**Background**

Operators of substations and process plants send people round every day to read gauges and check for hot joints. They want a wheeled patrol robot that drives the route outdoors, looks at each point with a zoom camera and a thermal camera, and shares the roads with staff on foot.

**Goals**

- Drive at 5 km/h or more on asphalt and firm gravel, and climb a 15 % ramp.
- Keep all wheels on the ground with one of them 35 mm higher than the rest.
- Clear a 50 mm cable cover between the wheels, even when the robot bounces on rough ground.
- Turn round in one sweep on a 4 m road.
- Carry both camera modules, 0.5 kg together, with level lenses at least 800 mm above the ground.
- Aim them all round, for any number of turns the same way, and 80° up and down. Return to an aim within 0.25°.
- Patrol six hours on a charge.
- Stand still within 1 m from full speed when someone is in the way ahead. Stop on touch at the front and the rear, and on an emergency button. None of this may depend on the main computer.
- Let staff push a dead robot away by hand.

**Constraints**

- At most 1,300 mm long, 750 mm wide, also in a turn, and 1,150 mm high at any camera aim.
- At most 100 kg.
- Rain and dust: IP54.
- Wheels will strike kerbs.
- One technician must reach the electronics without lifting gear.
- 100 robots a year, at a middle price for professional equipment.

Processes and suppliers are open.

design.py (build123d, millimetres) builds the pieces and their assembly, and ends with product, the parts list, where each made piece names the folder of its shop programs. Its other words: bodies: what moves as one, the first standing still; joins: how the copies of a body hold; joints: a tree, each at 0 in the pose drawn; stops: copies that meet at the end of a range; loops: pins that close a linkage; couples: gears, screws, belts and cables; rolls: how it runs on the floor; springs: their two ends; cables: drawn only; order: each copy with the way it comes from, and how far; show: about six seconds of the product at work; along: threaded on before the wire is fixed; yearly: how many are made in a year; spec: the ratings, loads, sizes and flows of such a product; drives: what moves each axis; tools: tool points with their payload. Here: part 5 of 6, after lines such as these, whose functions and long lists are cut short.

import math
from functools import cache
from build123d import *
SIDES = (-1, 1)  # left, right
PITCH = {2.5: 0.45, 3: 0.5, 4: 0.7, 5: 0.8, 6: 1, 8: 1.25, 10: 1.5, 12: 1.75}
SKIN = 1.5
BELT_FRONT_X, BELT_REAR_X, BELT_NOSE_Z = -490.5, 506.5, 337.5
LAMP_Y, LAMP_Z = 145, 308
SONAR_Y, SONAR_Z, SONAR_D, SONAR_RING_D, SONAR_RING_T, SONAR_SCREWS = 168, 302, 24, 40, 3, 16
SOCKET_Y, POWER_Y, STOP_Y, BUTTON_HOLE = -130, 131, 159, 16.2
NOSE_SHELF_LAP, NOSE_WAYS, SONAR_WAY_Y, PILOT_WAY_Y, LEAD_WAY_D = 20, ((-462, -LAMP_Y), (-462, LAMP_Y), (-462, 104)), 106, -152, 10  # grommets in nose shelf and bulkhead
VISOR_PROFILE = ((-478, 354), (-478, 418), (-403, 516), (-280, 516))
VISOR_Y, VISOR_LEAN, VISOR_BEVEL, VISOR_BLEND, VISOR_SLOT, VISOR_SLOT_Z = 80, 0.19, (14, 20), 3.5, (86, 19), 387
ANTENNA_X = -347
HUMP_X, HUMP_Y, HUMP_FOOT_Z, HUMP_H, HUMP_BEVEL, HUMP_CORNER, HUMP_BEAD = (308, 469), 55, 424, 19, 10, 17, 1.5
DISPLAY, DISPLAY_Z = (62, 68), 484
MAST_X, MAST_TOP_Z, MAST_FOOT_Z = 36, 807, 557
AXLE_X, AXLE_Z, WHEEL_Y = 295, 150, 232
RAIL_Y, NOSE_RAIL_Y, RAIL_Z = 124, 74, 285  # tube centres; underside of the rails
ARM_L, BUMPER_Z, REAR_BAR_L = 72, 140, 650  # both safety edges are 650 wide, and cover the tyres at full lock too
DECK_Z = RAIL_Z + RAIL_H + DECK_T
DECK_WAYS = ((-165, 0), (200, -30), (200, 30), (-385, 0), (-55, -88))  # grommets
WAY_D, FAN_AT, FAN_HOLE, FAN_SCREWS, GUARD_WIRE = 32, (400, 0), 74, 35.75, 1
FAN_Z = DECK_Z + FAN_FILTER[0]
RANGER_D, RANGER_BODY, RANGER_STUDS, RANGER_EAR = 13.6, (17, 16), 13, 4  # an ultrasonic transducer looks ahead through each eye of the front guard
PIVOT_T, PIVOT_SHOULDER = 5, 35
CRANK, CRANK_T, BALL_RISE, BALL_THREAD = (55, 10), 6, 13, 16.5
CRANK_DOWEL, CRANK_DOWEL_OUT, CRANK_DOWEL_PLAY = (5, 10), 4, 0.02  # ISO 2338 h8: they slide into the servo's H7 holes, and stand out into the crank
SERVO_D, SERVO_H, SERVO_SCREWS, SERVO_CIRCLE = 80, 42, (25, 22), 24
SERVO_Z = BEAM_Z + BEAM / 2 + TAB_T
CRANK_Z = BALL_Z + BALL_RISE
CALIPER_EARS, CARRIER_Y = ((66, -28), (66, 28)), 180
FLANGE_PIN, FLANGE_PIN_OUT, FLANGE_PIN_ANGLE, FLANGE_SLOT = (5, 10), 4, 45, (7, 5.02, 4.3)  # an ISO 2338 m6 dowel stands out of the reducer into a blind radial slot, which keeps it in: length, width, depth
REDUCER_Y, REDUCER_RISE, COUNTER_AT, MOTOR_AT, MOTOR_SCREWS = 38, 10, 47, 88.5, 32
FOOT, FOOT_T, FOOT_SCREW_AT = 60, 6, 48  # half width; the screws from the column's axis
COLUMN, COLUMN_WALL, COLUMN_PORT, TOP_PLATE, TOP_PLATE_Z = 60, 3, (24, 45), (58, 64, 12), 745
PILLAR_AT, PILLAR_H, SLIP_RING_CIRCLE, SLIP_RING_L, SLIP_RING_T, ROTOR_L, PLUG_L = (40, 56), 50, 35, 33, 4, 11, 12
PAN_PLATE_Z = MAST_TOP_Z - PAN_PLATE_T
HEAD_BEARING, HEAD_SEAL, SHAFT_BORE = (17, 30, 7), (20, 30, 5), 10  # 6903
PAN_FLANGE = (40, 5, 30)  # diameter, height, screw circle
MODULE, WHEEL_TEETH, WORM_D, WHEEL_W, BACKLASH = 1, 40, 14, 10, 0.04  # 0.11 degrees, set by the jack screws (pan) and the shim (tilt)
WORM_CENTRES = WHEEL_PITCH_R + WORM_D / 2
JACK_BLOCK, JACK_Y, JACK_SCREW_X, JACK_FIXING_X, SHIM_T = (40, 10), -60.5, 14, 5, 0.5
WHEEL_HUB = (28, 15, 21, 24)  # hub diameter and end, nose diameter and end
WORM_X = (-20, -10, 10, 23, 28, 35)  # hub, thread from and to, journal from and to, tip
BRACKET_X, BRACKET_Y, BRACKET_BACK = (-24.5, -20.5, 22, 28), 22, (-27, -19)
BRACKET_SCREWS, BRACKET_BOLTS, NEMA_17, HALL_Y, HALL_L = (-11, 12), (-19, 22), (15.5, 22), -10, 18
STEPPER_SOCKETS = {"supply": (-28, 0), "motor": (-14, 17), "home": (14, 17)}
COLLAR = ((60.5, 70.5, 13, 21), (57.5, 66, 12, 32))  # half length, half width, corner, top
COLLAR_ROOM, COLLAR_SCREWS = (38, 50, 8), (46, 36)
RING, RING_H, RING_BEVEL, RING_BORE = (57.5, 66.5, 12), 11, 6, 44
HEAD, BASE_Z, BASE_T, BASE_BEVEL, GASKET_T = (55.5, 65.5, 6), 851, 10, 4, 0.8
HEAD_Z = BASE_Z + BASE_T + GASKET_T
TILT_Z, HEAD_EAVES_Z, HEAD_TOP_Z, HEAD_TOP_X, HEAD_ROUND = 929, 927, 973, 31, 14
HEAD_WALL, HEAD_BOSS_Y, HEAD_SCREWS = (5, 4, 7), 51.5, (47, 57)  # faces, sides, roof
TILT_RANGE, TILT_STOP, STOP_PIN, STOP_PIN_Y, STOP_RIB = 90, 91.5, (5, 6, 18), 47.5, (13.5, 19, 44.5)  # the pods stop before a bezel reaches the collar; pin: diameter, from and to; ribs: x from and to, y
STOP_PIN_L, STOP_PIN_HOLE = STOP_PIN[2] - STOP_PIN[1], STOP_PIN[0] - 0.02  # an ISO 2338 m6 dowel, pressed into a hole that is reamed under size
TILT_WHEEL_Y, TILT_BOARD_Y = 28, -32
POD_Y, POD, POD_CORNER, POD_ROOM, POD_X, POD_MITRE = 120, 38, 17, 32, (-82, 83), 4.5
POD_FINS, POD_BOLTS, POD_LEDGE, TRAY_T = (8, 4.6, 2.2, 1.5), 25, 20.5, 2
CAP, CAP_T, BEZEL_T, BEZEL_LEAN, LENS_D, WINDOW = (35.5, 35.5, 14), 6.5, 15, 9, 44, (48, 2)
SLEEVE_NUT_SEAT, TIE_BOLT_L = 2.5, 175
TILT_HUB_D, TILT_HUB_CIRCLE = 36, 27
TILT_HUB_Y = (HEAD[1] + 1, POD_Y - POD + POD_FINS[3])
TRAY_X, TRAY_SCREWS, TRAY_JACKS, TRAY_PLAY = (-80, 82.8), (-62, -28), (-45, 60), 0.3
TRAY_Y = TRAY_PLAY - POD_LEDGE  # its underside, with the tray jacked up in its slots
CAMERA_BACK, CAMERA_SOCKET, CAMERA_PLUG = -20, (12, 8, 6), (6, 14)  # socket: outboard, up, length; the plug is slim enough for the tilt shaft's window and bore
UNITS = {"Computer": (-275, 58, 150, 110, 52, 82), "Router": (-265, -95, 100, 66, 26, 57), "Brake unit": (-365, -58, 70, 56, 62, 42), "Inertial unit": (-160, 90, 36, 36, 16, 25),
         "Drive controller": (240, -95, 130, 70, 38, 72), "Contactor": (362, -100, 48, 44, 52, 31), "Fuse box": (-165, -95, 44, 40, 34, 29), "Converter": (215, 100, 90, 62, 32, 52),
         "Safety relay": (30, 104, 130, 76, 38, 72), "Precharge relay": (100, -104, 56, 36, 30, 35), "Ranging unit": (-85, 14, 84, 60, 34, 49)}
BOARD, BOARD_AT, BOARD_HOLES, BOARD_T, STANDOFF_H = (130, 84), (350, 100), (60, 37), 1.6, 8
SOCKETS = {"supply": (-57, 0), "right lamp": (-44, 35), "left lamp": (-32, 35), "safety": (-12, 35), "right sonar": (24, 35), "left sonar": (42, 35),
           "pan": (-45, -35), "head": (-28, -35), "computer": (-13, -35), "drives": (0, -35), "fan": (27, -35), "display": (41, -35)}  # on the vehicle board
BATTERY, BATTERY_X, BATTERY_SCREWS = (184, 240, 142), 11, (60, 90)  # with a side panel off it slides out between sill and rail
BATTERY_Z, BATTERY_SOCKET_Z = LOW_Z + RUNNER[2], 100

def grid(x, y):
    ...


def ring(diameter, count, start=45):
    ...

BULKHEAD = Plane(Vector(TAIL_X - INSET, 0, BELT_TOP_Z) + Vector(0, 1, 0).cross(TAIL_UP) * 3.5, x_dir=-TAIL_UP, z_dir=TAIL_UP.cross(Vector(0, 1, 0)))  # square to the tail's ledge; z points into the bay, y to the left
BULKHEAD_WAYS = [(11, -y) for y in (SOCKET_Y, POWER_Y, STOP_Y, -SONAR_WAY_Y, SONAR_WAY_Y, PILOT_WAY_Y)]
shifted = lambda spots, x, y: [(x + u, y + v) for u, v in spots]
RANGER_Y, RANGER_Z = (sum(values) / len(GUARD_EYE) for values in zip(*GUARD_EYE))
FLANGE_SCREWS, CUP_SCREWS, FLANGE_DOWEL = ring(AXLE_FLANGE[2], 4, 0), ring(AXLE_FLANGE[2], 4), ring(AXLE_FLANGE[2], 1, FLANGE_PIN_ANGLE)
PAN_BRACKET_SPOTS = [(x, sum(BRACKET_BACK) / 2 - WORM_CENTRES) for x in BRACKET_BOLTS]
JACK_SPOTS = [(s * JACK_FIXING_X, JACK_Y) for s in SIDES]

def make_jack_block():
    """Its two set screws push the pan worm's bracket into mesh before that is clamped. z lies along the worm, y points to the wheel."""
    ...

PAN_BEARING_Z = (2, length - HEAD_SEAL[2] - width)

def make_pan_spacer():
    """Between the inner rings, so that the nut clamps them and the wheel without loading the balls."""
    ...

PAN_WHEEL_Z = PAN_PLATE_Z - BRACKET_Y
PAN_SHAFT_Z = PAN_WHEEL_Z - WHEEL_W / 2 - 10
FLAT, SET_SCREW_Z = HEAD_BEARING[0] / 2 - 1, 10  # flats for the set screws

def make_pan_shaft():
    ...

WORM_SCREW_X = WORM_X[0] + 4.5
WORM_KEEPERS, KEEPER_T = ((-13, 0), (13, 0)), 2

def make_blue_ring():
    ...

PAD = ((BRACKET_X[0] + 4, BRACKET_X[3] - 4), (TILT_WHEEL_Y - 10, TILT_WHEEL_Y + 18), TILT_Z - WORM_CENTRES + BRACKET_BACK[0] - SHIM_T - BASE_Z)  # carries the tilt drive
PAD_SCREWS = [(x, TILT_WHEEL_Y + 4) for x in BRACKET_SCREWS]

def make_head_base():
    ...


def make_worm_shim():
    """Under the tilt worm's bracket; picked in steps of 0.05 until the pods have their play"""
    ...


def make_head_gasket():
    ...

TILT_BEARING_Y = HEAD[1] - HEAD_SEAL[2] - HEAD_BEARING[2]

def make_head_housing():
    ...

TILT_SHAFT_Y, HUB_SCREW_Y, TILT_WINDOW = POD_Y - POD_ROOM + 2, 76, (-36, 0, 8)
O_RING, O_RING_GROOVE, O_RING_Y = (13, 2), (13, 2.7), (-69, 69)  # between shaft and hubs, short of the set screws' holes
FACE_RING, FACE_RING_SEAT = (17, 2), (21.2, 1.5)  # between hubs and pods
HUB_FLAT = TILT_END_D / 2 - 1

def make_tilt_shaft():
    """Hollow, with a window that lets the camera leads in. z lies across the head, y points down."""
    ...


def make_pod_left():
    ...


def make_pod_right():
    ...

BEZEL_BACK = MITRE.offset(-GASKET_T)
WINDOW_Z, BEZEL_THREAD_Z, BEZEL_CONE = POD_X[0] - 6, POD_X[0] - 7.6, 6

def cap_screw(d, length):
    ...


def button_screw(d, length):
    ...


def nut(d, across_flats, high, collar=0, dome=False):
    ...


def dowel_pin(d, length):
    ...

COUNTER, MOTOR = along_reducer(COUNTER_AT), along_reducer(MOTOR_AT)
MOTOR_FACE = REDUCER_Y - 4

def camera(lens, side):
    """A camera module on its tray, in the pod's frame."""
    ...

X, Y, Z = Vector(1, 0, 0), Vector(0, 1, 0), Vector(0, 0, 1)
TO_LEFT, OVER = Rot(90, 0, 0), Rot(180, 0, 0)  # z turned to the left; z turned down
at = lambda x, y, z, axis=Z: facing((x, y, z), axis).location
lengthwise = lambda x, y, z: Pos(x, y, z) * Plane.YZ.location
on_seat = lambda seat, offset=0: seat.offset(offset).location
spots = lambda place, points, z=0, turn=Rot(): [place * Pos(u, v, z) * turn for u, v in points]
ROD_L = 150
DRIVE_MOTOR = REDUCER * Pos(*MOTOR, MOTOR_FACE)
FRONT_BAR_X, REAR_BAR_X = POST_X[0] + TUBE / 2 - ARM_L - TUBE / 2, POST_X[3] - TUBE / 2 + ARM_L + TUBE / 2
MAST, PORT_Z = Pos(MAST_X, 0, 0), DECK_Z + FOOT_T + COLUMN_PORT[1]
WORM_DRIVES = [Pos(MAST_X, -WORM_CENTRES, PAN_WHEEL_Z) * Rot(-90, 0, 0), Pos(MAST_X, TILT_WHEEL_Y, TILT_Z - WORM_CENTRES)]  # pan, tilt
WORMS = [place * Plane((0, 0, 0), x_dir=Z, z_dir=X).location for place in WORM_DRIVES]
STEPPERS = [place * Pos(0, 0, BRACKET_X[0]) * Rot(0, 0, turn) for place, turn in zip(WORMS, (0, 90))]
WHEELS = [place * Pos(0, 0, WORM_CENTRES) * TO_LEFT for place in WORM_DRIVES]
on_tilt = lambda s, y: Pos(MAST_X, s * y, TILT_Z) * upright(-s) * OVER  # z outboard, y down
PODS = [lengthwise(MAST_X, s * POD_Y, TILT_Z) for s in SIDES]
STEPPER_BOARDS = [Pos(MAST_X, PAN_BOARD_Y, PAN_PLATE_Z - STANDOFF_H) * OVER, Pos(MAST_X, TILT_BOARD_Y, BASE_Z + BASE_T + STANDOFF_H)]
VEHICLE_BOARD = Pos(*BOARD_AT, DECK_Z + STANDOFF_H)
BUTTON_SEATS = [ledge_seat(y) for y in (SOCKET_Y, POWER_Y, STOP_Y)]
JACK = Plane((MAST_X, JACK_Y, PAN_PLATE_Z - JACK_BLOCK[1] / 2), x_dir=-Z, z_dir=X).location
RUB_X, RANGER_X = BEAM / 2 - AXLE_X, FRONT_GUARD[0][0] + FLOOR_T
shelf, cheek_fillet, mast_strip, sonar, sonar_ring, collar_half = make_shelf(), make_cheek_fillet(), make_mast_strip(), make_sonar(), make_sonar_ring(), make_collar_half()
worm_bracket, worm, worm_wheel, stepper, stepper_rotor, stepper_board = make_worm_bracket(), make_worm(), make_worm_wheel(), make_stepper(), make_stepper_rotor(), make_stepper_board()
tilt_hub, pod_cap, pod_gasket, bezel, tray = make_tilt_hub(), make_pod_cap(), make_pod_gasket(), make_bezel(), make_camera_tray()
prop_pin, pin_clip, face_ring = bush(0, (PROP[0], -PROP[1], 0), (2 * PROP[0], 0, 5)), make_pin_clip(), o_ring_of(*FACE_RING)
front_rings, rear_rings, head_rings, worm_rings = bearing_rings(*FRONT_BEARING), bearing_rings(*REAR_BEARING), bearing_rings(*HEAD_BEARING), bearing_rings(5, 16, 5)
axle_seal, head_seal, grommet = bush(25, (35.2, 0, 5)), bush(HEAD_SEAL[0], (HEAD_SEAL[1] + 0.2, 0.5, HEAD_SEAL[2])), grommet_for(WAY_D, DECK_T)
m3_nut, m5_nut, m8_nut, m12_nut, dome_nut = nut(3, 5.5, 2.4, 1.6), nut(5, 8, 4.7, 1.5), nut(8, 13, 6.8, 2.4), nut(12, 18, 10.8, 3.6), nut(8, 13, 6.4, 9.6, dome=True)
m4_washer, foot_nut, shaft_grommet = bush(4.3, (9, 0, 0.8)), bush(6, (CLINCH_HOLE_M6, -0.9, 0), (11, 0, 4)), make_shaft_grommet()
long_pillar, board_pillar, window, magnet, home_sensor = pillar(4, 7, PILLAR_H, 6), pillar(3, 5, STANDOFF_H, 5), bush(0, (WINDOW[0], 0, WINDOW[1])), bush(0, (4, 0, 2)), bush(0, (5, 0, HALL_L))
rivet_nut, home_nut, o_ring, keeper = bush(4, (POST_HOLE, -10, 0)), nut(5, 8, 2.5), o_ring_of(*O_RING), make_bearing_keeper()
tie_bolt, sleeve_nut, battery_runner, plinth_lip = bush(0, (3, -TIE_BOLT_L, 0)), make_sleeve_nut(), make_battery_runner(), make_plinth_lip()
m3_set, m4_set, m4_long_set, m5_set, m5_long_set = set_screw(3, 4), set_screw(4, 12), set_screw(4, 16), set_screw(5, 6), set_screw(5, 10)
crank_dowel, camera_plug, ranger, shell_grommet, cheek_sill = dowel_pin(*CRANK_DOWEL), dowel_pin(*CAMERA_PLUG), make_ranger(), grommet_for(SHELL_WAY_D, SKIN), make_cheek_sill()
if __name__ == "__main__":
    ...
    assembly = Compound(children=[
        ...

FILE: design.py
        *[MAST * Pos(0, 0, PAN_PLATE_Z + z) * head_rings[0] for z in PAN_BEARING_Z],  # Head bearing inner
        *[MAST * Pos(0, 0, PAN_PLATE_Z + z) * head_rings[1] for z in PAN_BEARING_Z],  # Head bearing outer
        *[on_tilt(s, TILT_BEARING_Y) * head_rings[0] for s in SIDES],  # Head bearing inner
        *[on_tilt(s, TILT_BEARING_Y) * head_rings[1] for s in SIDES],  # Head bearing outer
        *[p * Pos(0, 0, HEAD_BEARING[2]) * head_seal for p in (MAST * Pos(0, 0, PAN_PLATE_Z + PAN_BEARING_Z[1]), *[on_tilt(s, TILT_BEARING_Y) for s in SIDES])],  # Head seal
        MAST * Pos(0, 0, PAN_PLATE_Z + PAN_BEARING_Z[0] + HEAD_BEARING[2]) * make_pan_spacer(),  # Pan spacer-1
        MAST * Pos(0, 0, PAN_SHAFT_Z) * make_pan_shaft(),  # Pan shaft-1
        at(MAST_X, 0, PAN_WHEEL_Z - WHEEL_W / 2, -Z) * nut(16, 24, 8),  # Pan nut-1
        *[p * cap_screw(4, 12) for p in spots(MAST, ring(PAN_FLANGE[2], 4), BASE_Z + BASE_T - 3)],  # Pan shaft screw
        *[place * worm_bracket for place in WORM_DRIVES],  # Worm bracket
        *[p * m4_washer for p in spots(MAST, PAN_BRACKET_SPOTS, PAN_WHEEL_Z - BRACKET_Y, OVER)],  # Pan bracket washer
        *[p * cap_screw(4, 50) for p in spots(MAST, PAN_BRACKET_SPOTS, PAN_WHEEL_Z - BRACKET_Y - 0.8, OVER)],  # Pan bracket screw
        JACK * make_jack_block(),  # Jack block-1
        *[p * cap_screw(4, 14) for p in spots(MAST, JACK_SPOTS, PAN_PLATE_Z - JACK_BLOCK[1], OVER)],  # Jack block screw
        *[at(MAST_X + s * JACK_SCREW_X, BRACKET_BACK[0] - WORM_CENTRES - 12, JACK.position.Z, -Y) * m4_set for s in SIDES],  # Jack screw
        MAST * Pos(0, 0, BASE_Z + PAD[2]) * make_worm_shim(),  # Worm shim-1
        *[p * cap_screw(4, 16) for p in spots(MAST, PAD_SCREWS, TILT_Z - WORM_CENTRES + BRACKET_BACK[1])],  # Tilt bracket screw
        *[place * stepper for place in STEPPERS],  # Stepper
        *[place * Pos(0, 0, BRACKET_X[0]) * stepper_rotor for place in WORMS],  # Stepper rotor
        *[p * cap_screw(3, 8) for place in WORMS for p in spots(place, grid(NEMA_17[0], NEMA_17[0]), BRACKET_X[1])],  # Stepper screw
        *[place * worm for place in WORMS],  # Worm
        *[place * at(6, 0, WORM_SCREW_X, X) * m3_set for place in WORMS],  # Worm set screw
        *[place * Pos(0, 0, WORM_X[3]) * worm_rings[0] for place in WORMS],  # Worm bearing inner
        *[place * Pos(0, 0, WORM_X[3]) * worm_rings[1] for place in WORMS],  # Worm bearing outer
        *[place * Pos(0, 0, WORM_X[4]) * m5_nut for place in WORMS],  # Worm nut
        *[place * lengthwise(BRACKET_X[3], 0, 0) * keeper for place in WORM_DRIVES],  # Bearing keeper
        *[place * at(BRACKET_X[3] + KEEPER_T, y, z, X) * button_screw(3, 8) for place in WORM_DRIVES for y, z in WORM_KEEPERS],  # Keeper screw
        *[place * worm_wheel for place in WHEELS],  # Worm wheel
        *[place * at(0, -FLAT - 6, SET_SCREW_Z, -Y) * m5_set for place in WHEELS],  # Wheel set screw
        *[place * at(WHEEL_HUB[0] / 2 - 2.2, 0, SET_SCREW_Z, X) * magnet for place in WHEELS],  # Home magnet
        *[place * at(WHEEL_HUB[0] / 2 + 2, HALL_Y, WORM_CENTRES, X) * home_sensor for place in WORM_DRIVES],  # Home sensor
        *[place * at(BRACKET_X[3], HALL_Y, WORM_CENTRES, X) * home_nut for place in WORM_DRIVES],  # Home sensor nut
        *[MAST * Pos(0, 0, MAST_TOP_Z) * Rot(0, 0, turn) * collar_half for turn in (180, 0)],  # Collar half
        MAST * Pos(0, 0, MAST_TOP_Z + COLLAR[1][3]) * make_blue_ring(),  # Blue ring-1
        *[p * cap_screw(4, 45) for p in spots(MAST, grid(*COLLAR_SCREWS), MAST_TOP_Z + COLLAR[1][3] + RING_H - 4.2)],  # Collar screw

        MAST * Pos(0, 0, BASE_Z) * make_head_base(),  # Head base-1
        MAST * Pos(0, 0, BASE_Z + BASE_T - 0.1) * make_head_gasket(),  # Head gasket-1
        MAST * Pos(0, 0, HEAD_Z) * make_head_housing(),  # Head housing-1
        *[p * cap_screw(3, 14) for p in spots(MAST, grid(*HEAD_SCREWS), BASE_Z + 4, OVER)],  # Head screw
        on_tilt(1, 0) * make_tilt_shaft(),  # Tilt shaft-1
        *[on_tilt(1, y) * o_ring for y in O_RING_Y],  # O-ring
        *[on_tilt(s, TILT_HUB_Y[1] - FACE_RING_SEAT[1] / 2) * face_ring for s in SIDES],  # Face ring
        at(MAST_X, STOP_PIN_Y, TILT_Z - STOP_PIN[1], -Z) * dowel_pin(STOP_PIN[0], STOP_PIN_L),  # Stop pin-1
        *[on_tilt(s, TILT_SHAFT_Y) * shaft_grommet for s in SIDES],  # Shaft grommet
        *[on_tilt(s, HEAD[1] - HEAD_SEAL[2]) * tilt_hub for s in SIDES],  # Tilt hub
        *[at(MAST_X, s * HUB_SCREW_Y, TILT_Z - HUB_FLAT - 10, -Z) * m5_long_set for s in SIDES],  # Hub set screw
        *[p * cap_screw(3, 12) for s in SIDES for p in spots(on_tilt(s, HUB_SCREW_Y), ring(TILT_HUB_CIRCLE, 4), turn=OVER)],  # Hub screw
        PODS[0] * make_pod_left(),  # Pod left-1
        PODS[1] * make_pod_right(),  # Pod right-1
        *[p * pod_gasket for place in PODS for p in (place * on_seat(BEZEL_BACK, -0.1), place * Pos(0, 0, POD_X[1] - 0.1))],  # Pod gasket
        *[place * Pos(0, 0, POD_X[1] + GASKET_T) * pod_cap for place in PODS],  # Pod cap
        *[place * bezel for place in PODS],  # Bezel
        *[p * tie_bolt for place in PODS for p in spots(place, grid(POD_BOLTS, POD_BOLTS), BEZEL_THREAD_Z + TIE_BOLT_L + 1.5)],  # Tie bolt
        *[p * sleeve_nut for place in PODS for p in spots(place, grid(POD_BOLTS, POD_BOLTS), POD_X[1] + GASKET_T + CAP_T - SLEEVE_NUT_SEAT)],  # Sleeve nut
        PODS[0] * Pos(0, 0, WINDOW_Z) * window,  # Glass window-1
        PODS[1] * Pos(0, 0, WINDOW_Z) * window,  # Germanium window-1
        *[place * Pos(0, TRAY_Y + TRAY_T, 0) * TO_LEFT * tray for place in PODS],  # Camera tray
        *[place * at(0, TRAY_Y - 16, z, -Y) * m4_long_set for place in PODS for z in TRAY_JACKS],  # Tray jack
        PODS[0] * camera(26, -1),  # Zoom camera-1
        PODS[1] * camera(20, 1),  # Thermal camera-1
        *[place * Pos(s * CAMERA_SOCKET[0], CAMERA_SOCKET[1], CAMERA_BACK) * camera_plug for place, s in zip(PODS, SIDES)],  # Camera plug
        *[place * at(0, TRAY_Y, z, -Y) * cap_screw(3, 6) for place in PODS for z in TRAY_SCREWS],  # Camera screw
    ])


# ---------------------------------------------------------------- Cables

FREE = None  # a corner that nothing holds: the cable hangs slack there


def lead(d, colour, *way):
    """Straight runs, with bends of four diameters. A body's name says what carries the corners after it."""
    corners, body = [], "chassis"
    for item in way:
        if item is FREE or isinstance(item, str):
            body = item
        else:
            corners.append((body, Vector(item)))
    runs = [(b - a).normalized() for (_, a), (_, b) in zip(corners, corners[1:])]
    through = [(*corners[0], runs[0])]
    for (body, corner), before, after in zip(corners[1:], runs, runs[1:]):
        half, radius = math.radians(before.get_angle(after)) / 2, 4 * d
        back, middle = radius * math.tan(half), corner + (after - before).normalized() * radius * (1 / math.cos(half) - 1)
        through += [(body, corner - before * back, before), (body, middle, (before + after).normalized()), (body, corner + after * back, after)] if body else []
    return {"d": d, "finish": f"{colour} rubber", "through": [[body, list(point), list(run)] for body, point, run in (*through, (*corners[-1], runs[-1]))]}


def plug(name, x=0, y=0):
    """A socket on top of a deck unit, or one of the vehicle board's."""
    if name in SOCKETS:
        return (VEHICLE_BOARD * Pos(*SOCKETS[name], BOARD_T)).position
    return Vector(UNITS[name][0] + x, UNITS[name][1] + y, DECK_Z + UNITS[name][4])


up = lambda point, z: [point, (point.X, point.Y, z)]
down = lambda point, z: up(point, z)[::-1]
arch = lambda start, end, z, *corners: [*up(start, z), *[(x, y, z) for x, y in corners], *down(end, z)]
from_battery = lambda x, y, top: [(DECK_WAYS[4][0] + x, u, z) for u, z in (
    (-BATTERY[1] / 2 - 8, BATTERY_Z + BATTERY_SOCKET_Z), (-160, BATTERY_Z + BATTERY_SOCKET_Z), (-160, RAIL_Z - 6), (DECK_WAYS[4][1] + y, RAIL_Z - 6), (DECK_WAYS[4][1] + y, top))]
through_deck = lambda k, x, y, top, low: [(DECK_WAYS[k][0] + x, DECK_WAYS[k][1] + y, z) for z in (top, low)]
UP_LEDGE = BULKHEAD.z_dir
from_button = lambda k, length: [on_seat(BUTTON_SEATS[k], -BULKHEAD_WAYS[k][0]).position + UP_LEDGE * r for r in (8, length)]
through_bulkhead = lambda s, length: [(BULKHEAD.location * Pos(BULKHEAD_WAYS[0][0], -s * SONAR_WAY_Y, r)).position for r in (-8, length)]
from_pilot = lambda length: [on_seat(BUTTON_SEATS[0], -BULKHEAD_WAYS[0][0]).position + Y * y + UP_LEDGE * r for y, r in ((-8, 0), (PILOT_WAY_Y - SOCKET_Y, 0), (PILOT_WAY_Y - SOCKET_Y, length))]
safety = lambda x, y=0: plug("Safety relay", x, y)
motor_plug = lambda z: (DRIVE_MOTOR * Pos(0, 48, z)).position
stepper_plug = lambda k, name: (STEPPER_BOARDS[k] * Pos(*STEPPER_SOCKETS[name], BOARD_T)).position
from_stepper = lambda k, length: [(STEPPERS[k] * Pos(x, 0, -18)).position for x in (25, 25 + length)]
from_home = lambda k: [(WORM_DRIVES[k] * Pos(WHEEL_HUB[0] / 2 + x, HALL_Y, WORM_CENTRES)).position for x in (2 + HALL_L, 12 + HALL_L)]
into_column = lambda x, z: [(MAST_X + x, 60, z), (MAST_X + x, 0, z), (MAST_X + x, 0, TOP_PLATE_Z + FOOT_T - SLIP_RING_L - PLUG_L)]
ROTOR_LEADS = [Vector(MAST_X + x, y, PAN_SHAFT_Z + PLUG_L) for x, y in ring(5.2, 3, 90)]
LOOP = 25  # a loose turn round the tilt shaft lets the camera leads follow the pods
in_pod = lambda s: [(MAST_X + x, s * (POD_Y + y), TILT_Z + z) for x, y, z in (  # two turns, 330 long, let a tray come right out with its camera plugged in
    (0, -16, 0), (74, -16, -6), (74, 18, -6), (10, 18, -2), (10, -12, 4), (70, -12, CAMERA_SOCKET[1]), (70, *CAMERA_SOCKET[:2]), (CAMERA_BACK + CAMERA_PLUG[1], *CAMERA_SOCKET[:2]))]
CALIPER_X, HOSE_Y = 81, CARRIER_Y + 5

# Rails
#   48 V, 20 Ah battery, 35 A peak: fuse 40 A, contactor, drive controller (drive motor 10 A, 25 A peak), 6 mm2 cores; behind its 10 A fuse the steering servo (3 A, 6 A peak)
#   48 V through the precharge relay and its 47 ohms, across the contactor: it fills the drives' capacitors for a second before the contactor closes
#   58 V, 10 A from the charging socket to the battery's one-way input, so that the socket's pins are dead
#   12 V, 15 A, converter behind the 5 A fuse, switched on by the power button: computer 3 A, router 0.5 A, brake unit 3.5 A, vehicle board 4.5 A
#   12 V from the vehicle board: safety relay 1 A with its coils and the ranging unit, lamps, fan, display, the logic of both stepper boards, and through the slip ring the cameras 0.5 A
#   12 V STEPPERS, 2 A, through a contact of the safety relay that feeds nothing else: the motor supply of both stepper boards. Ground lies between it and 12 V in every plug and in the slip ring,
#     and the vehicle board checks at each start that it falls
#   5 V from each board's regulator: its controller, the sonars and the home sensors; from the computer's USB: depth camera and inertial unit
# Drivers and inputs
#   drive motor and its parking brake: drive controller, 7 lead; its Hall sensors and encoder: drive controller, 5 lead
#   steering servo and its encoder: its own driver, 48 V and CAN from the drive controller, 6 lead
#   wheel brakes: brake unit, commanded over CAN by the computer, four 5 hoses; its stop pressure is set for 4.3 m/s2 on the level
#   pan and tilt steppers: the A4988 of each stepper board, 3 leads; home sensors: inputs of the same boards, 2 leads
#   tail sonars: inputs of the vehicle board, which ends a reversing move before the edge touches; lamps and fan: its two transistors
#   slip ring: four ways for 12 V, two for STEPPERS, two for CAN, four for each camera's Ethernet; the CAN bus has a 120 ohm end in the plugs of tilt board and steering servo
#   CAN: NUP2105L arrays clamp the pair to ground at the sockets, three on the vehicle board and one on each stepper board
# Stop circuit: all of it ends at the safety relay, each part by a lead of its own, and works without computer or vehicle board
#   inputs: the stop button's two contacts, on different test pulses; both edges, by their 8k2 end resistors; the ranging unit's two channels; the contactor's mirror contact;
#     the motor's encoder and Hall sensors, looped through the drive controller's plug, for speed and direction; the charging socket's pilot, which the charger's plug ties to minus
#   outputs, each pulse-tested: contactor coil; precharge coil; the drive controller's safe torque off; the brake unit's stop input. A stop opens all four and the steppers' contact:
#     every drive loses its power, the parking brake falls in, the wheel brakes close and the worms hold the head. A short or a welded contact in one channel leaves the other, and bars the restart
#   ahead: the two rangers watch 2 m, where the robot slows, and 1 m, where more than 0.2 m/s is a stop. From 1.57 m/s down the ramp it stands after 0.15 s and 0.67 m, with the edge still 0.2 m short
#   in reverse, more than 0.2 m/s is always a stop. From 0.2 m/s down the ramp an edge stops the robot in 0.05 s and 17 mm, of the 25 that it gives
#   after a bump, and two seconds at rest, the relay closes again for 0.2 m/s away from the pressed edge; a turn of the motor toward it is a stop. With both edges pressed it stays open
#   while the pilot is tied, contactor and safe torque off stay open: the robot can't drive off its charger
# The head's three leads come on the rotor plug. They are drawn up the pan shaft while the head is open, and the cameras' slim plugs pass the tilt shaft as the housing is lowered.
# Antenna, display and depth camera each have a loose loop of 450 or more that follows the lifted shell. Other leads are tied down at their corners; ties and plugs aren't drawn
cables = [
    lead(5, "red", *from_battery(-7, -4, 392), *down(plug("Fuse box", 13, -4), 392)),
    lead(5, "black", *from_battery(0, 4, 392), *down(plug("Fuse box", 13, 4), 392)),
    lead(5, "red", *arch(plug("Fuse box", 0, -4), plug("Contactor", 14), 416)),
    lead(5, "black", *arch(plug("Fuse box", 0, 4), plug("Drive controller", -56), 404)),
    lead(5, "red", *arch(plug("Contactor", -14), plug("Drive controller", 56), 404)),
    lead(5, "black", *arch(plug("Fuse box", -13), plug("Converter", -36, -12), 428, (110, -60))),
    lead(5, "black", *from_button(0, 85), (380, -70, 422), *from_battery(7, 4, 422)[::-1]),
    lead(3, "black", *from_button(1, 75), (400, 106, 392), *down(plug("Converter", 22), 392)),
    lead(5, "black", *arch(plug("Converter", 36), plug("supply"), 384)),
    lead(5, "black", *arch(plug("Converter", -22), plug("Computer", 64), 404, (-110, 70))),
    lead(4, "black", *arch(plug("Converter", -8), plug("Router", 40), 410, (-90, 84))),
    lead(5, "black", *arch(plug("Converter", 6), plug("Brake unit", 26, -4), 436, (140, 78), (-200, 78))),

    lead(7, "orange", *up(plug("Drive controller", -40), 402), *through_deck(1, 0, 6, 402, 270), FREE, (300, -40, 262), (380, -64, 300), "rear axle", *up(motor_plug(30), 246)[::-1]),
    lead(5, "black", *up(plug("Drive controller", -26), 390), *through_deck(1, 6, -6, 390, 280), FREE, (300, -60, 270), (375, -84, 300), "rear axle", *up(motor_plug(50), 240)[::-1]),
    lead(6, "black", *up(plug("Drive controller", -10, 4), 440), (100, -50, 440), (-60, -45, 440), *through_deck(0, 0, 0, 440, 240), FREE, (-235, 0, 240),
         "front axle", (-208, 0, SERVO_Z + 16), (SERVO_D / 2 + 6 - AXLE_X, 0, SERVO_Z + 16)),
    *[lead(5, "black", *up(plug("Brake unit", -16 + 8 * s), 416), *through_deck(3, 0, 7 * s, 416, 262), (-372, s * 50, 262), FREE, (-365, s * 165, 262),
           f"{side} knuckle", (-290, s * 172, 215), (-190, s * 172, 215), (-190, s * HOSE_Y, AXLE_Z), (CALIPER_X - AXLE_X, s * HOSE_Y, AXLE_Z)) for side, s in (("left", -1), ("right", 1))],
    *[lead(5, "black", *up(plug("Brake unit", 8 + 6 * s, 4 * s), 446), (-60, -60 + 4 * s, 446), (110, -46 + 4 * s, 446), *through_deck(k, -7, -6, 446, 290), FREE, (180, s * 40, 200),
           "rear axle", (AXLE_X, s * 70, 200), (AXLE_X, s * 140, 200), (400, s * 142, 200), (400, s * HOSE_Y, AXLE_Z), (CALIPER_X + AXLE_X, s * HOSE_Y, AXLE_Z)) for k, s in ((1, -1), (2, 1))],

    lead(4, "red", *arch(plug("Contactor", 0, -4), plug("Precharge relay", 14), 398, (335, -122))),
    lead(4, "grey", *arch(plug("drives"), plug("Drive controller", 36), 392)),
    lead(4, "grey", *arch(plug("computer"), plug("Computer", 48), 416)),
    lead(2, "black", (FAN_AT[0] - 20, FAN_AT[1] + 40, FAN_Z + 15), (FAN_AT[0] - 20, 49, FAN_Z + 15), (FAN_AT[0] - 20, 49, 372), (FAN_AT[0] - 44, 49, 390), *down(plug("fan"), 390)),
    lead(3, "black", (HUMP_X[1] - 13, 0, DISPLAY_Z), (260, 0, DISPLAY_Z), (260, 65, 470), *down(plug("display"), 470)),
    *[lead(3, "black", (BELT_REAR_X - 16, s * SONAR_Y, SONAR_Z), (478, s * SONAR_Y, SONAR_Z), (479, s * SONAR_WAY_Y, SONAR_Z), *(way := through_bulkhead(s, length)), *down(plug(f"{side} sonar"), way[1].Z))
      for side, s, length in (("left", -1, 66), ("right", 1, 90))],
    *[lead(3, "black", (BELT_FRONT_X + 10 - SKIN, s * LAMP_Y, LAMP_Z), *[(NOSE_WAYS[0][0], s * LAMP_Y, z) for z in (LAMP_Z, 348)], (-440, s * 132, 374), *way, *down(plug(f"{side} lamp"), z))
      for side, s, z, way in (("left", -1, 378, [(140, -138, 374), (140, 136, 378)]), ("right", 1, 374, []))],

    lead(5, "yellow", *arch(plug("safety"), safety(56), 387)),
    lead(4, "yellow", *from_button(2, 60), (432, 128, 400), (415, 120, 450), *down(safety(8, 4), 450)),
    lead(4, "yellow", *arch(safety(32, -4), plug("Contactor", 0, 5), 462)),
    lead(3, "yellow", *arch(safety(44, -4), plug("Precharge relay", -14), 456)),
    lead(5, "yellow", *arch(safety(20, -4), plug("Drive controller", 20), 470)),
    lead(3, "yellow", *arch(safety(-56, -4), plug("Brake unit", -16), 456)),
    lead(4, "yellow", *arch(safety(-32, -4), plug("Ranging unit", 28), 392)),
    lead(2, "yellow", *from_pilot(80), (380, -90, 476), *down(safety(-4, -4), 476)),
    lead(3, "black", *up(Vector(FRONT_BAR_X - 14, NOSE_RAIL_Y, BUMPER_Z + 8), 161), *up(Vector(NOSE_WAYS[2][0], NOSE_RAIL_Y, 161), 255), *up(Vector(*NOSE_WAYS[2], 295), 378), (-435, 118, 398), (-330, 120, 398), *down(safety(-44, 4), 398)),
    lead(3, "black", *up(Vector(REAR_BAR_X + 14, RAIL_Y, BUMPER_Z - 8), 119), *up(Vector(450, RAIL_Y, 119), RAIL_Z - 10), *through_deck(2, 5, 5, RAIL_Z - 10, 399), *down(safety(44, 4), 399)),
    *[lead(3, "black", (RANGER_X + RANGER_BODY[1], s * RANGER_Y, RANGER_Z), (DECK_WAYS[3][0] - 9, s * RANGER_Y, RANGER_Z), *through_deck(3, -9, 3 * s, 285, z), (-360, -2 * s, z), *down(plug("Ranging unit", -22 - 8 * s), z))
      for s, z in ((-1, 392), (1, 386))],

    lead(4, "blue", *arch(plug("Computer", 10), plug("Router", 10), 402)),
    lead(4, "grey", *arch(plug("Computer", -30), plug("Brake unit", 26, 4), 424)),
    lead(3, "black", *arch(plug("Computer", 32), plug("Inertial unit"), 396)),
    lead(4, "black", (VISOR_PROFILE[0][0] + 27, 35, VISOR_SLOT_Z), (-420, 35, VISOR_SLOT_Z), (-385, 30, 452), (-230, 25, 452), (-230, 75, 452), *down(plug("Computer", -60), 452)),
    lead(3, "black", (ANTENNA_X, 0, VISOR_PROFILE[2][1] - 11), (ANTENNA_X, 0, 460), (-190, -20, 460), (-190, -85, 460), *down(plug("Router", -36), 460)),
    lead(4, "blue", *up(plug("Router", 25), PORT_Z - 4), (-120, 40, PORT_Z - 4), (-40, 60, PORT_Z - 4), *into_column(-5, PORT_Z - 4)),
    lead(4, "grey", *up(plug("head"), PORT_Z + 3), (280, 82, PORT_Z + 3), *into_column(5, PORT_Z + 3)),
    lead(4, "grey", *arch(plug("pan"), stepper_plug(0, "supply"), 394)),

    lead(3, "black", *from_stepper(0, 22), (-4, 27, 756), *down(stepper_plug(0, "motor"), 756)),
    lead(2, "black", *from_home(0), (76, 20, 764), *down(stepper_plug(0, "home"), 764)),
    lead(3, "grey", "head", *arch(ROTOR_LEADS[2], stepper_plug(1, "supply"), 890, (MAST_X, TILT_BOARD_Y - 2))),
    lead(3, "black", "head", *from_stepper(1, 18), *down(stepper_plug(1, "motor"), TILT_Z - WORM_CENTRES)),
    lead(2, "black", "head", *from_home(1), (76, -15, 900), *down(stepper_plug(1, "home"), 900)),
    *[lead(3, "blue", "head", *up(rotor, 884), (MAST_X - LOOP, y, 888), (MAST_X - LOOP, y, TILT_Z + LOOP), FREE, (MAST_X + LOOP, y, TILT_Z + LOOP),
           "pods", (MAST_X + LOOP, y, TILT_Z - LOOP), (MAST_X, y, TILT_Z - LOOP), (MAST_X, y, TILT_Z), *in_pod(s))
      for rotor, s, y in ((ROTOR_LEADS[1], -1, -11), (ROTOR_LEADS[0], 1, -5))],
]


# ---------------------------------------------------------------- Product

def some(piece, *numbers):
    return [f"{piece}-{k}" for k in numbers]


def batch(piece, size, k=1):
    """The k-th run of size copies."""
    return some(piece, *range((k - 1) * size + 1, k * size + 1))


def each(k, *pieces):
    return [f"{piece}-{k}" for piece in pieces]


def made(material, finish, *names, **more):
    return {name: {"folder": name.lower().replace(" ", "_"), "material": material, "finish": finish, **more} for name in names}


def bought(what, finish, grams, *names, **more):
    return {name: {"bought": what, "finish": finish, "grams": grams, **more} for name in names}


def standard(what, *names, finish="stainless steel"):
    return {name: {"bought": what, "finish": finish} for name in names}


def thread(d, start, end, points=((0, 0),), male=False, pitch=None):
    return [{"male": male, "d": d, "pitch": pitch or PITCH[d], "from": [x, y, start], "to": [x, y, end]} for x, y in points]


STEEL, SHEET, ALLOY = "mild steel S235", "aluminium 5052-H32", "aluminium 6061-T6"
WHITE, BLACK, BLUE, RED = "#ececf0 paint", "#1c1c1e paint", "#1f78f0 paint", "#b01616 paint"
REDUCER_UNIT, MOTOR_UNIT = "transaxle reducer 30:1 with differential, 100 N m", "brushless motor 48 V 400 W 3000 rpm with Hall sensors, encoder and spring-applied brake 2 N m with a release lever, IP65"
SERVO_UNIT, STEPPER_UNIT = "servo actuator 48 V 140 W with 50:1 planetary reducer, absolute encoder and CAN driver, IP65", "stepper motor NEMA 17 x 24, 0.18 N m, 1 A"
WHEEL_UNIT, DAMPER_UNIT, BALL_UNIT = "alloy wheel with hub cap and pneumatic tyre 300 x 83", "coil-over damper 158 with spherical eyes 18 wide and bump rubber, stroke 32, spring 111 free and 96 fitted, 8.5 N/mm in front and 7.2 at the rear", "angle joint DIN 71802 M8"
SLIP_UNIT, FILTER_UNIT = "capsule slip ring 22, 18 ways 2 A with two Ethernet links and keyed plugs", "outlet filter 80 x 80 x 10 with a washable mat, IP54"

pieces = {
    **made(STEEL, BLACK, "Deck", "Side rail", "Nose rail", "Cross rail", "Post", "Front sleeper", "Rear sleeper", "Bumper arm", "Front bar", "Rear bar", "Floor", "Battery runner", "Battery stop", "Side wall", "Bay wall", "Rear wall", "Nose box",
           "Front guard", "Rear guard", "Pivot tab", "Damper tab", "Axle beam", "Front link", "Cradle plate", "Rocker housing", "Yoke", "Axle tab", "Servo plate", "Axle flange", "Axle tube", "Axle plate", "Carrier plate", "Rear link"),
    **made("structural steel S355", BLACK, "Rocker pin"),
    **made(STEEL, "zinc steel", "Crank"),
    **made("alloy steel 42CrMo4", "blackened steel", "Spindle", "Half shaft"),
    **made("stainless steel 303", "stainless steel", "Knuckle spacer", "Hub spacer", "Nut spacer", "Seal sleeve", "Pan spacer", "Pan shaft", "Tilt shaft", "Worm"),
    **made("stainless steel 420", "stainless steel", "Brake disc", "Kingpin"),
    **made("phosphor bronze", "bronze", "Worm wheel"),
    **made(ALLOY, "black anodised aluminium", "Knuckle", "Bearing cup"),
    **made(ALLOY, "aluminium", "Front hub", "Rear hub", "Mast foot", "Column", "Column flange", "Top plate", "Pan housing", "Worm bracket", "Jack block", "Tilt hub"),
    **made(ALLOY, WHITE, "Pan plate", "Collar half", "Head base"),
    **made(ALLOY, BLUE, "Blue ring", "Pod cap", "Bezel"),
    **made(ALLOY, "#d01c1c paint", "Sonar ring"),
    **made("aluminium 6063-T6", WHITE, "Pod left", "Pod right"),
    **made("aluminium A356", WHITE, "Head housing"),
    **made(SHEET, WHITE, "Belt left", "Belt right", "Belt nose", "Belt tail", "Shelf", "Pocket wall", "Nose shelf", "Bulkhead", "Side panel left", "Side panel right", "Shell front left", "Shell front right", "Shell rear left", "Shell rear right",
           "Shell nose", "Shell tail", "Cheek fillet", "Cheek sill", "Plinth", "Plinth lip", "Mast front", "Mast rear", "Mast strip"),
    **made(SHEET, BLACK, "Trim left", "Trim right"),
    **made(SHEET, "aluminium", "Camera tray"),
    **made("ASA", "#242426 paint", "Sensor housing", "Display housing"),
    **made("PA12", "#3c3c3e paint", "Louvre"),
    **made("rubber EPDM", "black rubber", "Head gasket", "Pod gasket"),
    **made("FR4", "green plastic", "Vehicle board", "Stepper board"),
    **made("stainless steel 304", "stainless steel", "Bearing keeper", "Worm shim", "Rub plate"),

    **bought(WHEEL_UNIT, "aluminium", 750, "Rim", material="aluminium A356"),
    **bought(WHEEL_UNIT, "black rubber", 1200, "Tyre", material="rubber NR"),

    **bought(WHEEL_UNIT, "chrome", 12, "Hub cap", material="ABS"),
    **bought("hydraulic brake caliper for a 126 disc", RED, 220, "Caliper"),
    **bought(DAMPER_UNIT, "blackened steel", 110, "Damper rod"),
    **bought(DAMPER_UNIT, BLACK, 170, "Damper body"),
    **bought(DAMPER_UNIT, RED, 105, "Front spring", material="spring steel"),
    **bought(DAMPER_UNIT, RED, 120, "Spring", material="spring steel"),
    **bought(DAMPER_UNIT, "black rubber", 3, "Bump rubber", material="rubber NR"),
    **bought(DAMPER_UNIT, "black plastic", 2, "Packer", material="acetal (POM)"),
    **bought(DAMPER_UNIT, "steel", 11, "Eye ball"),
    **bought("shim ring DIN 988 8 x 14 x 1", "stainless steel", 0.8, "Eye shim", material="stainless steel 304"),
    **bought(BALL_UNIT, "brass", 35, "Ball socket", threads=[{"male": False, "d": 8, "pitch": PITCH[8], "from": [30, 0, 0], "to": [12, 0, 0]}]),
    **bought(BALL_UNIT, "brass", 25, "Ball stud", threads=thread(8, -BALL_RISE - 2, -BALL_RISE - BALL_THREAD, male=True)),
    **bought("flanged bronze bush 10 x 14 x 12", "bronze", 10, "Link bush", "Kingpin bush", material="sintered bronze"),
    **bought("flanged bronze bush 20 x 24 x 20", "bronze", 22, "Rocker bush", material="sintered bronze"),
    **bought("shoulder screw ISO 7379 10 x 35, M8", "blackened steel", 36, "Pivot screw", threads=thread(8, -PIVOT_SHOULDER - 0.2, -PIVOT_SHOULDER - 13.2, male=True)),
    **bought("parallel key DIN 6885 A 6 x 6 x 20", "steel", 5, "Key"),
    **bought("lip seal 25 x 35 x 5", "black rubber", 5, "Axle seal", material="rubber NBR"),  # lips are drawn as they lie on their shafts
    **bought("lip seal 20 x 30 x 4.5", "black rubber", 4, "Head seal", material="rubber NBR"),
    **bought("hardened washer DIN 6340 M12, 13 x 35 x 5", "blackened steel", 32, "Hub washer", "Rocker washer", material="alloy steel 42CrMo4"),
    **bought("flush rivet nut M4 for a 6 hole", "zinc steel", 1, "Rivet nut", threads=thread(4, -4, -10)),  # drawn without its set collar
    **bought("open-cell filter foam 6 thick, cut to size, self-adhesive rim", "black rubber", 2, "Front filter", "Rear filter", "Cheek filter", material="foam"),
    **bought("closed-cell EPDM foam strip 3 x 6, self-adhesive", "black rubber", 2, "Mast seal", "Kerb", material="foam"),
    **bought("soft white EPDM sponge strip 3 x 4, self-adhesive", "#e4e4e8 plastic", 4, "Rim seal", material="foam"),
    **bought("bead of polyurethane sealant", "black rubber", 3, "Housing seal", "Display seal", material="rubber"),
    **bought("sealing grommet 30 with a membrane", "black rubber", 3, "Shell grommet", material="rubber EPDM"),
    **bought("self-adhesive rubber washer 5 x 10 x 2", "black rubber", 0.2, "Rim pad", material="rubber EPDM"),
    **bought("sealing grommet 10 with a membrane", "black rubber", 0.6, "Lead grommet", material="rubber EPDM"),
    **bought("ribbed plug for square tube 20 x 1.5", "black plastic", 2, "Tube plug", material="LDPE"),
    **bought("ball lock pin 6 x 170", "stainless steel", 42, "Prop pin"),
    **bought("self-adhesive clip for a 6 rod", "black plastic", 1.5, "Pin clip", material="PA6"),
    **bought("rubber grommet 24", "black rubber", 2, "Column grommet", material="rubber EPDM"),
    **bought("rubber grommet 14", "black rubber", 1, "Mast grommet", material="rubber EPDM"),
    **bought("slit rubber cable bush 10 for a 3 lead", "black rubber", 0.7, "Shaft grommet", material="rubber EPDM"),
    **bought("rubber tube 8.2 x 1, 12 long", "black rubber", 0.4, "Rotor sleeve", material="rubber EPDM"),
    **bought("stamped finger guard for an 80 fan", "chrome", 8, "Fan guard"),
    **bought("sealing grommet 32 with a membrane", "black rubber", 4, "Grommet", material="rubber EPDM"),  # pierced for each lead; the membrane isn't drawn
    **bought(REDUCER_UNIT, "aluminium", 1100, "Reducer case", threads=[*[t for s in SIDES for t in thread(5, s * REDUCER_Y, s * (REDUCER_Y - 12), FLANGE_SCREWS)], *thread(5, MOTOR_FACE, 24, shifted(grid(MOTOR_SCREWS, MOTOR_SCREWS), *MOTOR))]),
    **bought(REDUCER_UNIT, "steel", 60, "Reducer pinion"),
    **bought(REDUCER_UNIT, "steel", 330, "Countershaft"),
    **bought(REDUCER_UNIT, "steel", 750, "Differential"),
    **bought(REDUCER_UNIT, "steel", 70, "Side gear"),
    **bought(MOTOR_UNIT, "#2a2a2c paint", 1500, "Drive motor"),
    **bought(MOTOR_UNIT, "steel", 700, "Drive rotor"),
    **bought(MOTOR_UNIT, "#2a2a2c paint", 450, "Parking brake"),
    **bought(SERVO_UNIT, "black anodised aluminium", 650, "Steering servo", threads=thread(5, 0, 10, grid(*SERVO_SCREWS))),
    **bought(SERVO_UNIT, "steel", 110, "Servo output", threads=thread(4, CRANK_Z - SERVO_Z, CRANK_Z - SERVO_Z - 9, ring(SERVO_CIRCLE, 4))),
    **bought(STEPPER_UNIT, "blackened steel", 110, "Stepper", threads=thread(3, 0, -4.5, grid(NEMA_17[0], NEMA_17[0]))),
    **bought(STEPPER_UNIT, "steel", 45, "Stepper rotor"),
    **bought(SLIP_UNIT, "black plastic", 25, "Slip ring", threads=thread(3, 0, SLIP_RING_T, ring(SLIP_RING_CIRCLE, 3, 90))),
    **bought(SLIP_UNIT, "black plastic", 8, "Slip ring rotor"),
    **bought("keyed plug, 16 ways, with a 14 shell and two drive lugs, on the head's leads", "black plastic", 3, "Rotor plug"),
    **bought("keyed push-pull plug 6 x 14, 6 ways, moulded on the camera's lead", "black plastic", 1, "Camera plug"),
    **bought("Hall sensor M5, 5 V", "stainless steel", 3, "Home sensor", threads=thread(5, 0, HALL_L, male=True)),
    **bought("zoom camera module 1920 x 1080, 12 V 4 W, Ethernet", "black plastic", 260, "Zoom camera", threads=[{"male": False, "d": 3, "pitch": 0.5, "from": [0, TRAY_Y + TRAY_T, z], "to": [0, TRAY_Y + TRAY_T + 6, z]} for z in TRAY_SCREWS]),
    **bought("thermal camera module 384 x 288, 12 V 2 W, Ethernet", "black plastic", 180, "Thermal camera", threads=[{"male": False, "d": 3, "pitch": 0.5, "from": [0, TRAY_Y + TRAY_T, z], "to": [0, TRAY_Y + TRAY_T + 6, z]} for z in TRAY_SCREWS]),
    **bought("coated glass window 48 x 2", "clear", 9, "Glass window", material="glass"),
    **bought("germanium window 48 x 2", "#101018 plastic", 19, "Germanium window", material="glass"),
    **bought("depth camera 5 V 2 W, USB", "#0c0c10 plastic", 75, "Depth camera"),
    **bought("stub antenna for Wi-Fi, mobile data and GNSS", "#242426 plastic", 60, "Antenna", threads=thread(12, 0, -11, male=True, pitch=1)),
    **bought("sealed status display 12 V 1 W", "#3a3a3c plastic", 55, "Display"),
    **bought("LED marker lamp 12 V 1 W, left", "#d01414 plastic", 25, "Lamp left", threads=thread(10, 0, -10, male=True, pitch=0.75)),
    **bought("LED marker lamp 12 V 1 W, right", "#d01414 plastic", 25, "Lamp right", threads=thread(10, 0, -10, male=True, pitch=0.75)),
    **bought("ultrasonic range sensor 5 V 0.1 W", "#303032 plastic", 20, "Sonar", threads=thread(2.5, 0, -6, ring(2 * SONAR_SCREWS, 2, 0))),
    **bought("charging socket 16, 3 poles (plus, minus and pilot), 60 V 10 A, IP67 with potted leads", "chrome", 22, "Charge socket", threads=thread(16, 0, -12, male=True, pitch=1)),
    **bought("latching push button 16, 60 V 3 A, IP67 with a potted lead", "stainless steel", 16, "Power button", threads=thread(16, 0, -12, male=True, pitch=1)),
    **bought("emergency stop button 16, two normally closed contacts, 60 V 3 A, IP67 with a potted lead", "#d81e1e plastic", 18, "Stop button", threads=thread(16, 0, -12, male=True, pitch=1)),
    **bought("panel nut M16 x 1", "chrome", 3, "Button nut", threads=thread(16, 0, 3, pitch=1)),
    **bought("safety edge 32 x 20 on its rail, with 8k2 end resistor, 685 long", "#202020 rubber", 420, "Front safety edge", material="rubber EPDM"),
    **bought("safety edge 32 x 20 on its rail, with 8k2 end resistor, 650 long", "#202020 rubber", 390, "Rear safety edge", material="rubber EPDM"),
    **bought("LiFePO4 battery 48 V 20 Ah, IP65, with handle, protection board, thermistor and a fused one-way charging input", "#202022 paint", 9800, "Battery", threads=thread(5, 0, 10, grid(*BATTERY_SCREWS))),
    **bought("fanless computer 12 V 35 W with CAN", "black anodised aluminium", 1100, "Computer"),
    **bought("router with Ethernet switch and GNSS, 12 V 5 W", "grey paint", 280, "Router"),
    **bought("electro-hydraulic brake unit 12 V 40 W, four ports, with CAN and a stop input", "aluminium", 850, "Brake unit"),
    **bought("inertial measuring unit 5 V 0.5 W", "#d06010 paint", 35, "Inertial unit"),
    **bought("brushless motor controller 48 V 30 A with CAN, safe torque off input, brake output and a fused 10 A output for the steering", "aluminium", 480, "Drive controller"),
    **bought("sealed contactor 48 V 50 A with mirror contact, coil 12 V 3 W", "black plastic", 190, "Contactor"),
    **bought("precharge relay 48 V 5 A with a 47 ohm 25 W resistor, coil 12 V 1 W", "black plastic", 70, "Precharge relay"),
    **bought("programmable safety relay 12 V 4 W, PL d, with CAN, two-channel inputs, two 8k2 edge inputs, speed and direction monitor, four pulse-tested outputs 2 A and a force-guided contact 6 A", "#e0c020 plastic", 330, "Safety relay"),
    **bought("evaluation unit for two ultrasonic safety transducers, 12 V 3 W, PL d, with a warning and a protective field", "#e0c020 plastic", 160, "Ranging unit"),
    **bought("ultrasonic safety transducer, 2.5 m, beam 60 x 20 degrees, IP69K with a potted lead", "#18181a plastic", 15, "Ranger"),
    **bought("fuse box 58 V with negative bar: 40 A drives, 5 A converter", "black plastic", 70, "Fuse box"),
    **bought("converter 48 V to 12 V 15 A with four fused outputs and enable input", "aluminium", 330, "Converter"),
    **bought("fan 80 x 25, 12 V 2 W", "black plastic", 80, "Fan"),
    **bought(FILTER_UNIT, "black plastic", 16, "Filter frame", material="ABS"),
    **bought(FILTER_UNIT, "black rubber", 1, "Filter mat", material="foam"),
    **bought("closed sleeve nut M3 x 4 with hexagon socket", "blackened steel", 0.6, "Sleeve nut", threads=thread(3, -4, 0)),
    **bought("hexagon pillar M4 x 50, male and female", "zinc steel", 15, "Pillar", threads=[*thread(4, 0, -6, male=True), *thread(4, PILLAR_H, PILLAR_H - 10)]),
    **bought("hexagon pillar M3 x 8, male and female", "brass", 1, "Board pillar", threads=[*thread(3, 0, -5, male=True), *thread(3, STANDOFF_H, 1)]),

    **standard("BEARING 6002", "Hub bearing inner", "Hub bearing outer"),
    **standard("BEARING 6004", "Axle bearing inner", "Axle bearing outer"),
    **standard("BEARING 6903", "Head bearing inner", "Head bearing outer"),
    **standard("BEARING 625", "Worm bearing inner", "Worm bearing outer"),
    **standard("ISO7380 M2.5x10", "Sonar screw"),
    **standard("ISO7380 M3x8", "Keeper screw"),
    **standard("ISO7380 M4x6", "Shelf screw", "Mast screw"),
    **standard("ISO7380 M4x8", "Guard screw", finish="blackened steel"),
    **standard("ISO7380 M4x12", "Front guard screw", finish="blackened steel"),
    **standard("ISO7380 M5x10", "Battery screw"),
    **standard("ISO7380 M4x8", "Shell screw", "Panel screw", "Housing screw"),
    **standard("ISO7380 M5x12", "Disc screw"),
    **standard("ISO4762 M3x6", "Board screw", "Camera screw"),
    **standard("ISO4762 M3x8", "Stepper screw"),
    **standard("ISO4762 M3x10", "Slip ring screw"),
    **standard("ISO4762 M3x12", "Hub screw"),
    **standard("ISO4762 M3x14", "Head screw"),
    **standard(f"ROD M3x{TIE_BOLT_L}", "Tie bolt"),
    **standard("ISO4762 M4x8", "Unit screw"),
    **standard("ISO4762 M4x10", "Pan housing screw"),
    **standard("ISO4762 M4x12", "Crank screw", "Pillar screw", "Column screw", "Pan shaft screw"),
    **standard("ISO4762 M4x14", "Jack block screw"),
    **standard("ISO4762 M4x16", "Tilt bracket screw"),
    **standard("ISO4762 M4x40", "Fan screw"),
    **standard("ISO4762 M4x45", "Collar screw"),
    **standard("ISO4762 M5x12", "Servo screw", "Cup screw"),
    **standard("ISO4762 M5x14", "Motor screw"),
    **standard("ISO4762 M5x16", "Flange screw", "Caliper screw"),
    **standard("ISO4762 M6x16", "Foot screw"),
    **standard("ISO4762 M8x25", "Wheel stud"),
    **standard("ISO4762 M8x35", "Yoke screw"),
    **standard("ISO4762 M8x40", "Damper screw"),
    **standard("ISO4762 M4x50", "Pan bracket screw"),
    **standard("ISO4026 M3x4", "Worm set screw"),
    **standard("ISO4026 M4x12", "Jack screw"),
    **standard("ISO4026 M4x16", "Tray jack"),
    **standard("ISO4026 M5x6", "Wheel set screw", "Kingpin set screw"),
    **standard(f"ISO2338 {FLANGE_PIN[0]}x{FLANGE_PIN[1]}", "Flange dowel", finish="steel"),
    **standard(f"ISO2338 {STOP_PIN[0]}x{STOP_PIN_L}", "Stop pin", finish="steel"),
    **standard(f"ISO2338 {CRANK_DOWEL[0]}x{CRANK_DOWEL[1]}", "Crank dowel", finish="steel"),
    **standard("ISO4026 M5x10", "Hub set screw"),
    **standard(f"ROD M8x{ROD_L}", "Tie rod", finish="blackened steel"),  # its inner end, joint and jam nut are left-handed, so that turning it sets the toe
    **standard("ISO10511 M3", "Louvre nut", "Mast nut", "Ranger nut"),
    **standard("ISO7040 M5", "Worm nut"),
    **standard("ISO7040 M8", "Pivot nut", "Damper nut", "Ball nut"),
    **standard("ISO7040 M12", "Hub nut", "Rocker nut"),
    **standard("ISO4035 M8", "Jam nut"),
    **standard("ISO4017 M10x30", "Thrust screw", finish="brass"),
    **standard("ISO4035 M10", "Thrust nut"),
    **standard("ISO4035 M10x0.75", "Lamp nut"),
    **standard("ISO4035 M12x1", "Antenna nut"),
    **standard("ISO4035 M16x1", "Pan nut"),
    **standard("DIN1587 M8", "Wheel nut", finish="chrome"),
    **standard("ISO7089 M4", "Pan bracket washer"),
    **standard("CLINCH M4", "Clinch nut"),
    **standard("CLINCH M6", "Foot nut"),
    **standard("ISO4035 M5", "Home sensor nut"),
    **standard(f"ORING {O_RING[0]}x{O_RING[1]}", "O-ring", finish="black rubber"),
    **standard(f"ORING {FACE_RING[0]}x{FACE_RING[1]}", "Face ring", finish="black rubber"),
    **standard("STUD M3x12", "Louvre stud", "Mast stud", finish=WHITE),
    **standard("STUD M3x12", "Ranger stud", finish=BLACK),
    **standard("INSERT M4x6", "Insert", finish="brass"),
    **standard("MAGNET 4x2", "Home magnet"),
}

# Mechanism
WHEEL_NAMES = ["front left", "front right", "rear left", "rear right"]
SIDE_NAMES = ["left", "right"]
COILS = [*batch("Front spring", 2), *batch("Spring", 2)]
wheel_set = lambda k: [*each(k, "Rim", "Tyre", "Hub cap", "Brake disc"), *batch("Disc screw", 4, k), *batch("Wheel stud", 4, k), *batch("Wheel nut", 4, k)]
brake_set = lambda k: [f"Caliper-{k}", *batch("Caliper screw", 2, k)]
worm_frame = lambda k: [*each(k, "Worm bracket", "Stepper", "Worm bearing outer", "Bearing keeper", "Home sensor", "Home sensor nut", "Stepper board"), *batch("Stepper screw", 4, k), *batch("Keeper screw", 2, k), *batch("Board pillar", 4, k + 1), *batch("Board screw", 4, k + 1)]
wheel_hub = lambda k: each(k, "Worm wheel", "Wheel set screw", "Home magnet")

bodies = {
    "chassis": ["Deck-1"],
    "cradle": ["Rocker housing-1", *batch("Front link", 2), *batch("Cradle plate", 2), *batch("Rocker bush", 2), *batch("Link bush", 4), *batch("Thrust screw", 2), *batch("Thrust nut", 2)],
    "front axle": [*each(1, "Axle beam", "Rocker pin", "Rocker washer", "Rocker nut", "Servo plate", "Steering servo"), *[c for k in (1, 2) for c in each(k, "Yoke", "Axle tab", "Yoke screw")],
                   *some("Eye ball", 2, 4), *some("Eye shim", 3, 4, 7, 8), *batch("Rub plate", 2), *batch("Kingpin bush", 4), *batch("Servo screw", 4)],
    "crank": [*each(1, "Servo output", "Crank"), *batch("Crank screw", 4), *batch("Crank dowel", 2), *some("Ball stud", 1, 3), *batch("Ball nut", 2)],
    "rear axle": [*each(1, "Reducer case", "Drive motor", "Parking brake"), *batch("Motor screw", 4), *some("Eye ball", 6, 8), *some("Eye shim", 11, 12, 15, 16), *batch("Flange screw", 8), *batch("Cup screw", 8), *batch("Link bush", 4, 2), *brake_set(3), *brake_set(4),
                  *[c for k in (1, 2) for c in each(k, "Axle flange", "Flange dowel", "Axle tube", "Axle plate", "Carrier plate", "Rear link", "Axle bearing outer", "Bearing cup", "Axle seal")], *some("Damper screw", 5, 6), *some("Damper nut", 5, 6)],
    "drive rotor": each(1, "Drive rotor", "Reducer pinion"),
    "countershaft": ["Countershaft-1"],
    "differential": ["Differential-1"],
    "head": [*each(1, "Pan shaft", "Pan spacer", "Pan nut", "Slip ring rotor", "Rotor plug", "Rotor sleeve", "Head base", "Worm shim", "Head gasket", "Head housing"), *wheel_hub(1), *worm_frame(2), *some("Head bearing inner", 1, 2), *some("Head bearing outer", 3, 4), *some("Head seal", 2, 3),
             *batch("Pan shaft screw", 4), *batch("Head screw", 4), *batch("Tilt bracket screw", 2)],
    "pods": [*each(1, "Tilt shaft", "Stop pin", "Pod left", "Pod right", "Glass window", "Germanium window", "Zoom camera", "Thermal camera"), *wheel_hub(2), *some("Head bearing inner", 3, 4), *batch("Hub screw", 8), *batch("Tie bolt", 8), *batch("Sleeve nut", 8),
             *batch("Pod gasket", 4), *batch("Tray jack", 4), *batch("Camera screw", 4), *[c for k in (1, 2) for c in each(k, "Tilt hub", "O-ring", "Face ring", "Shaft grommet", "Hub set screw", "Pod cap", "Bezel", "Camera tray", "Camera plug")]],
}
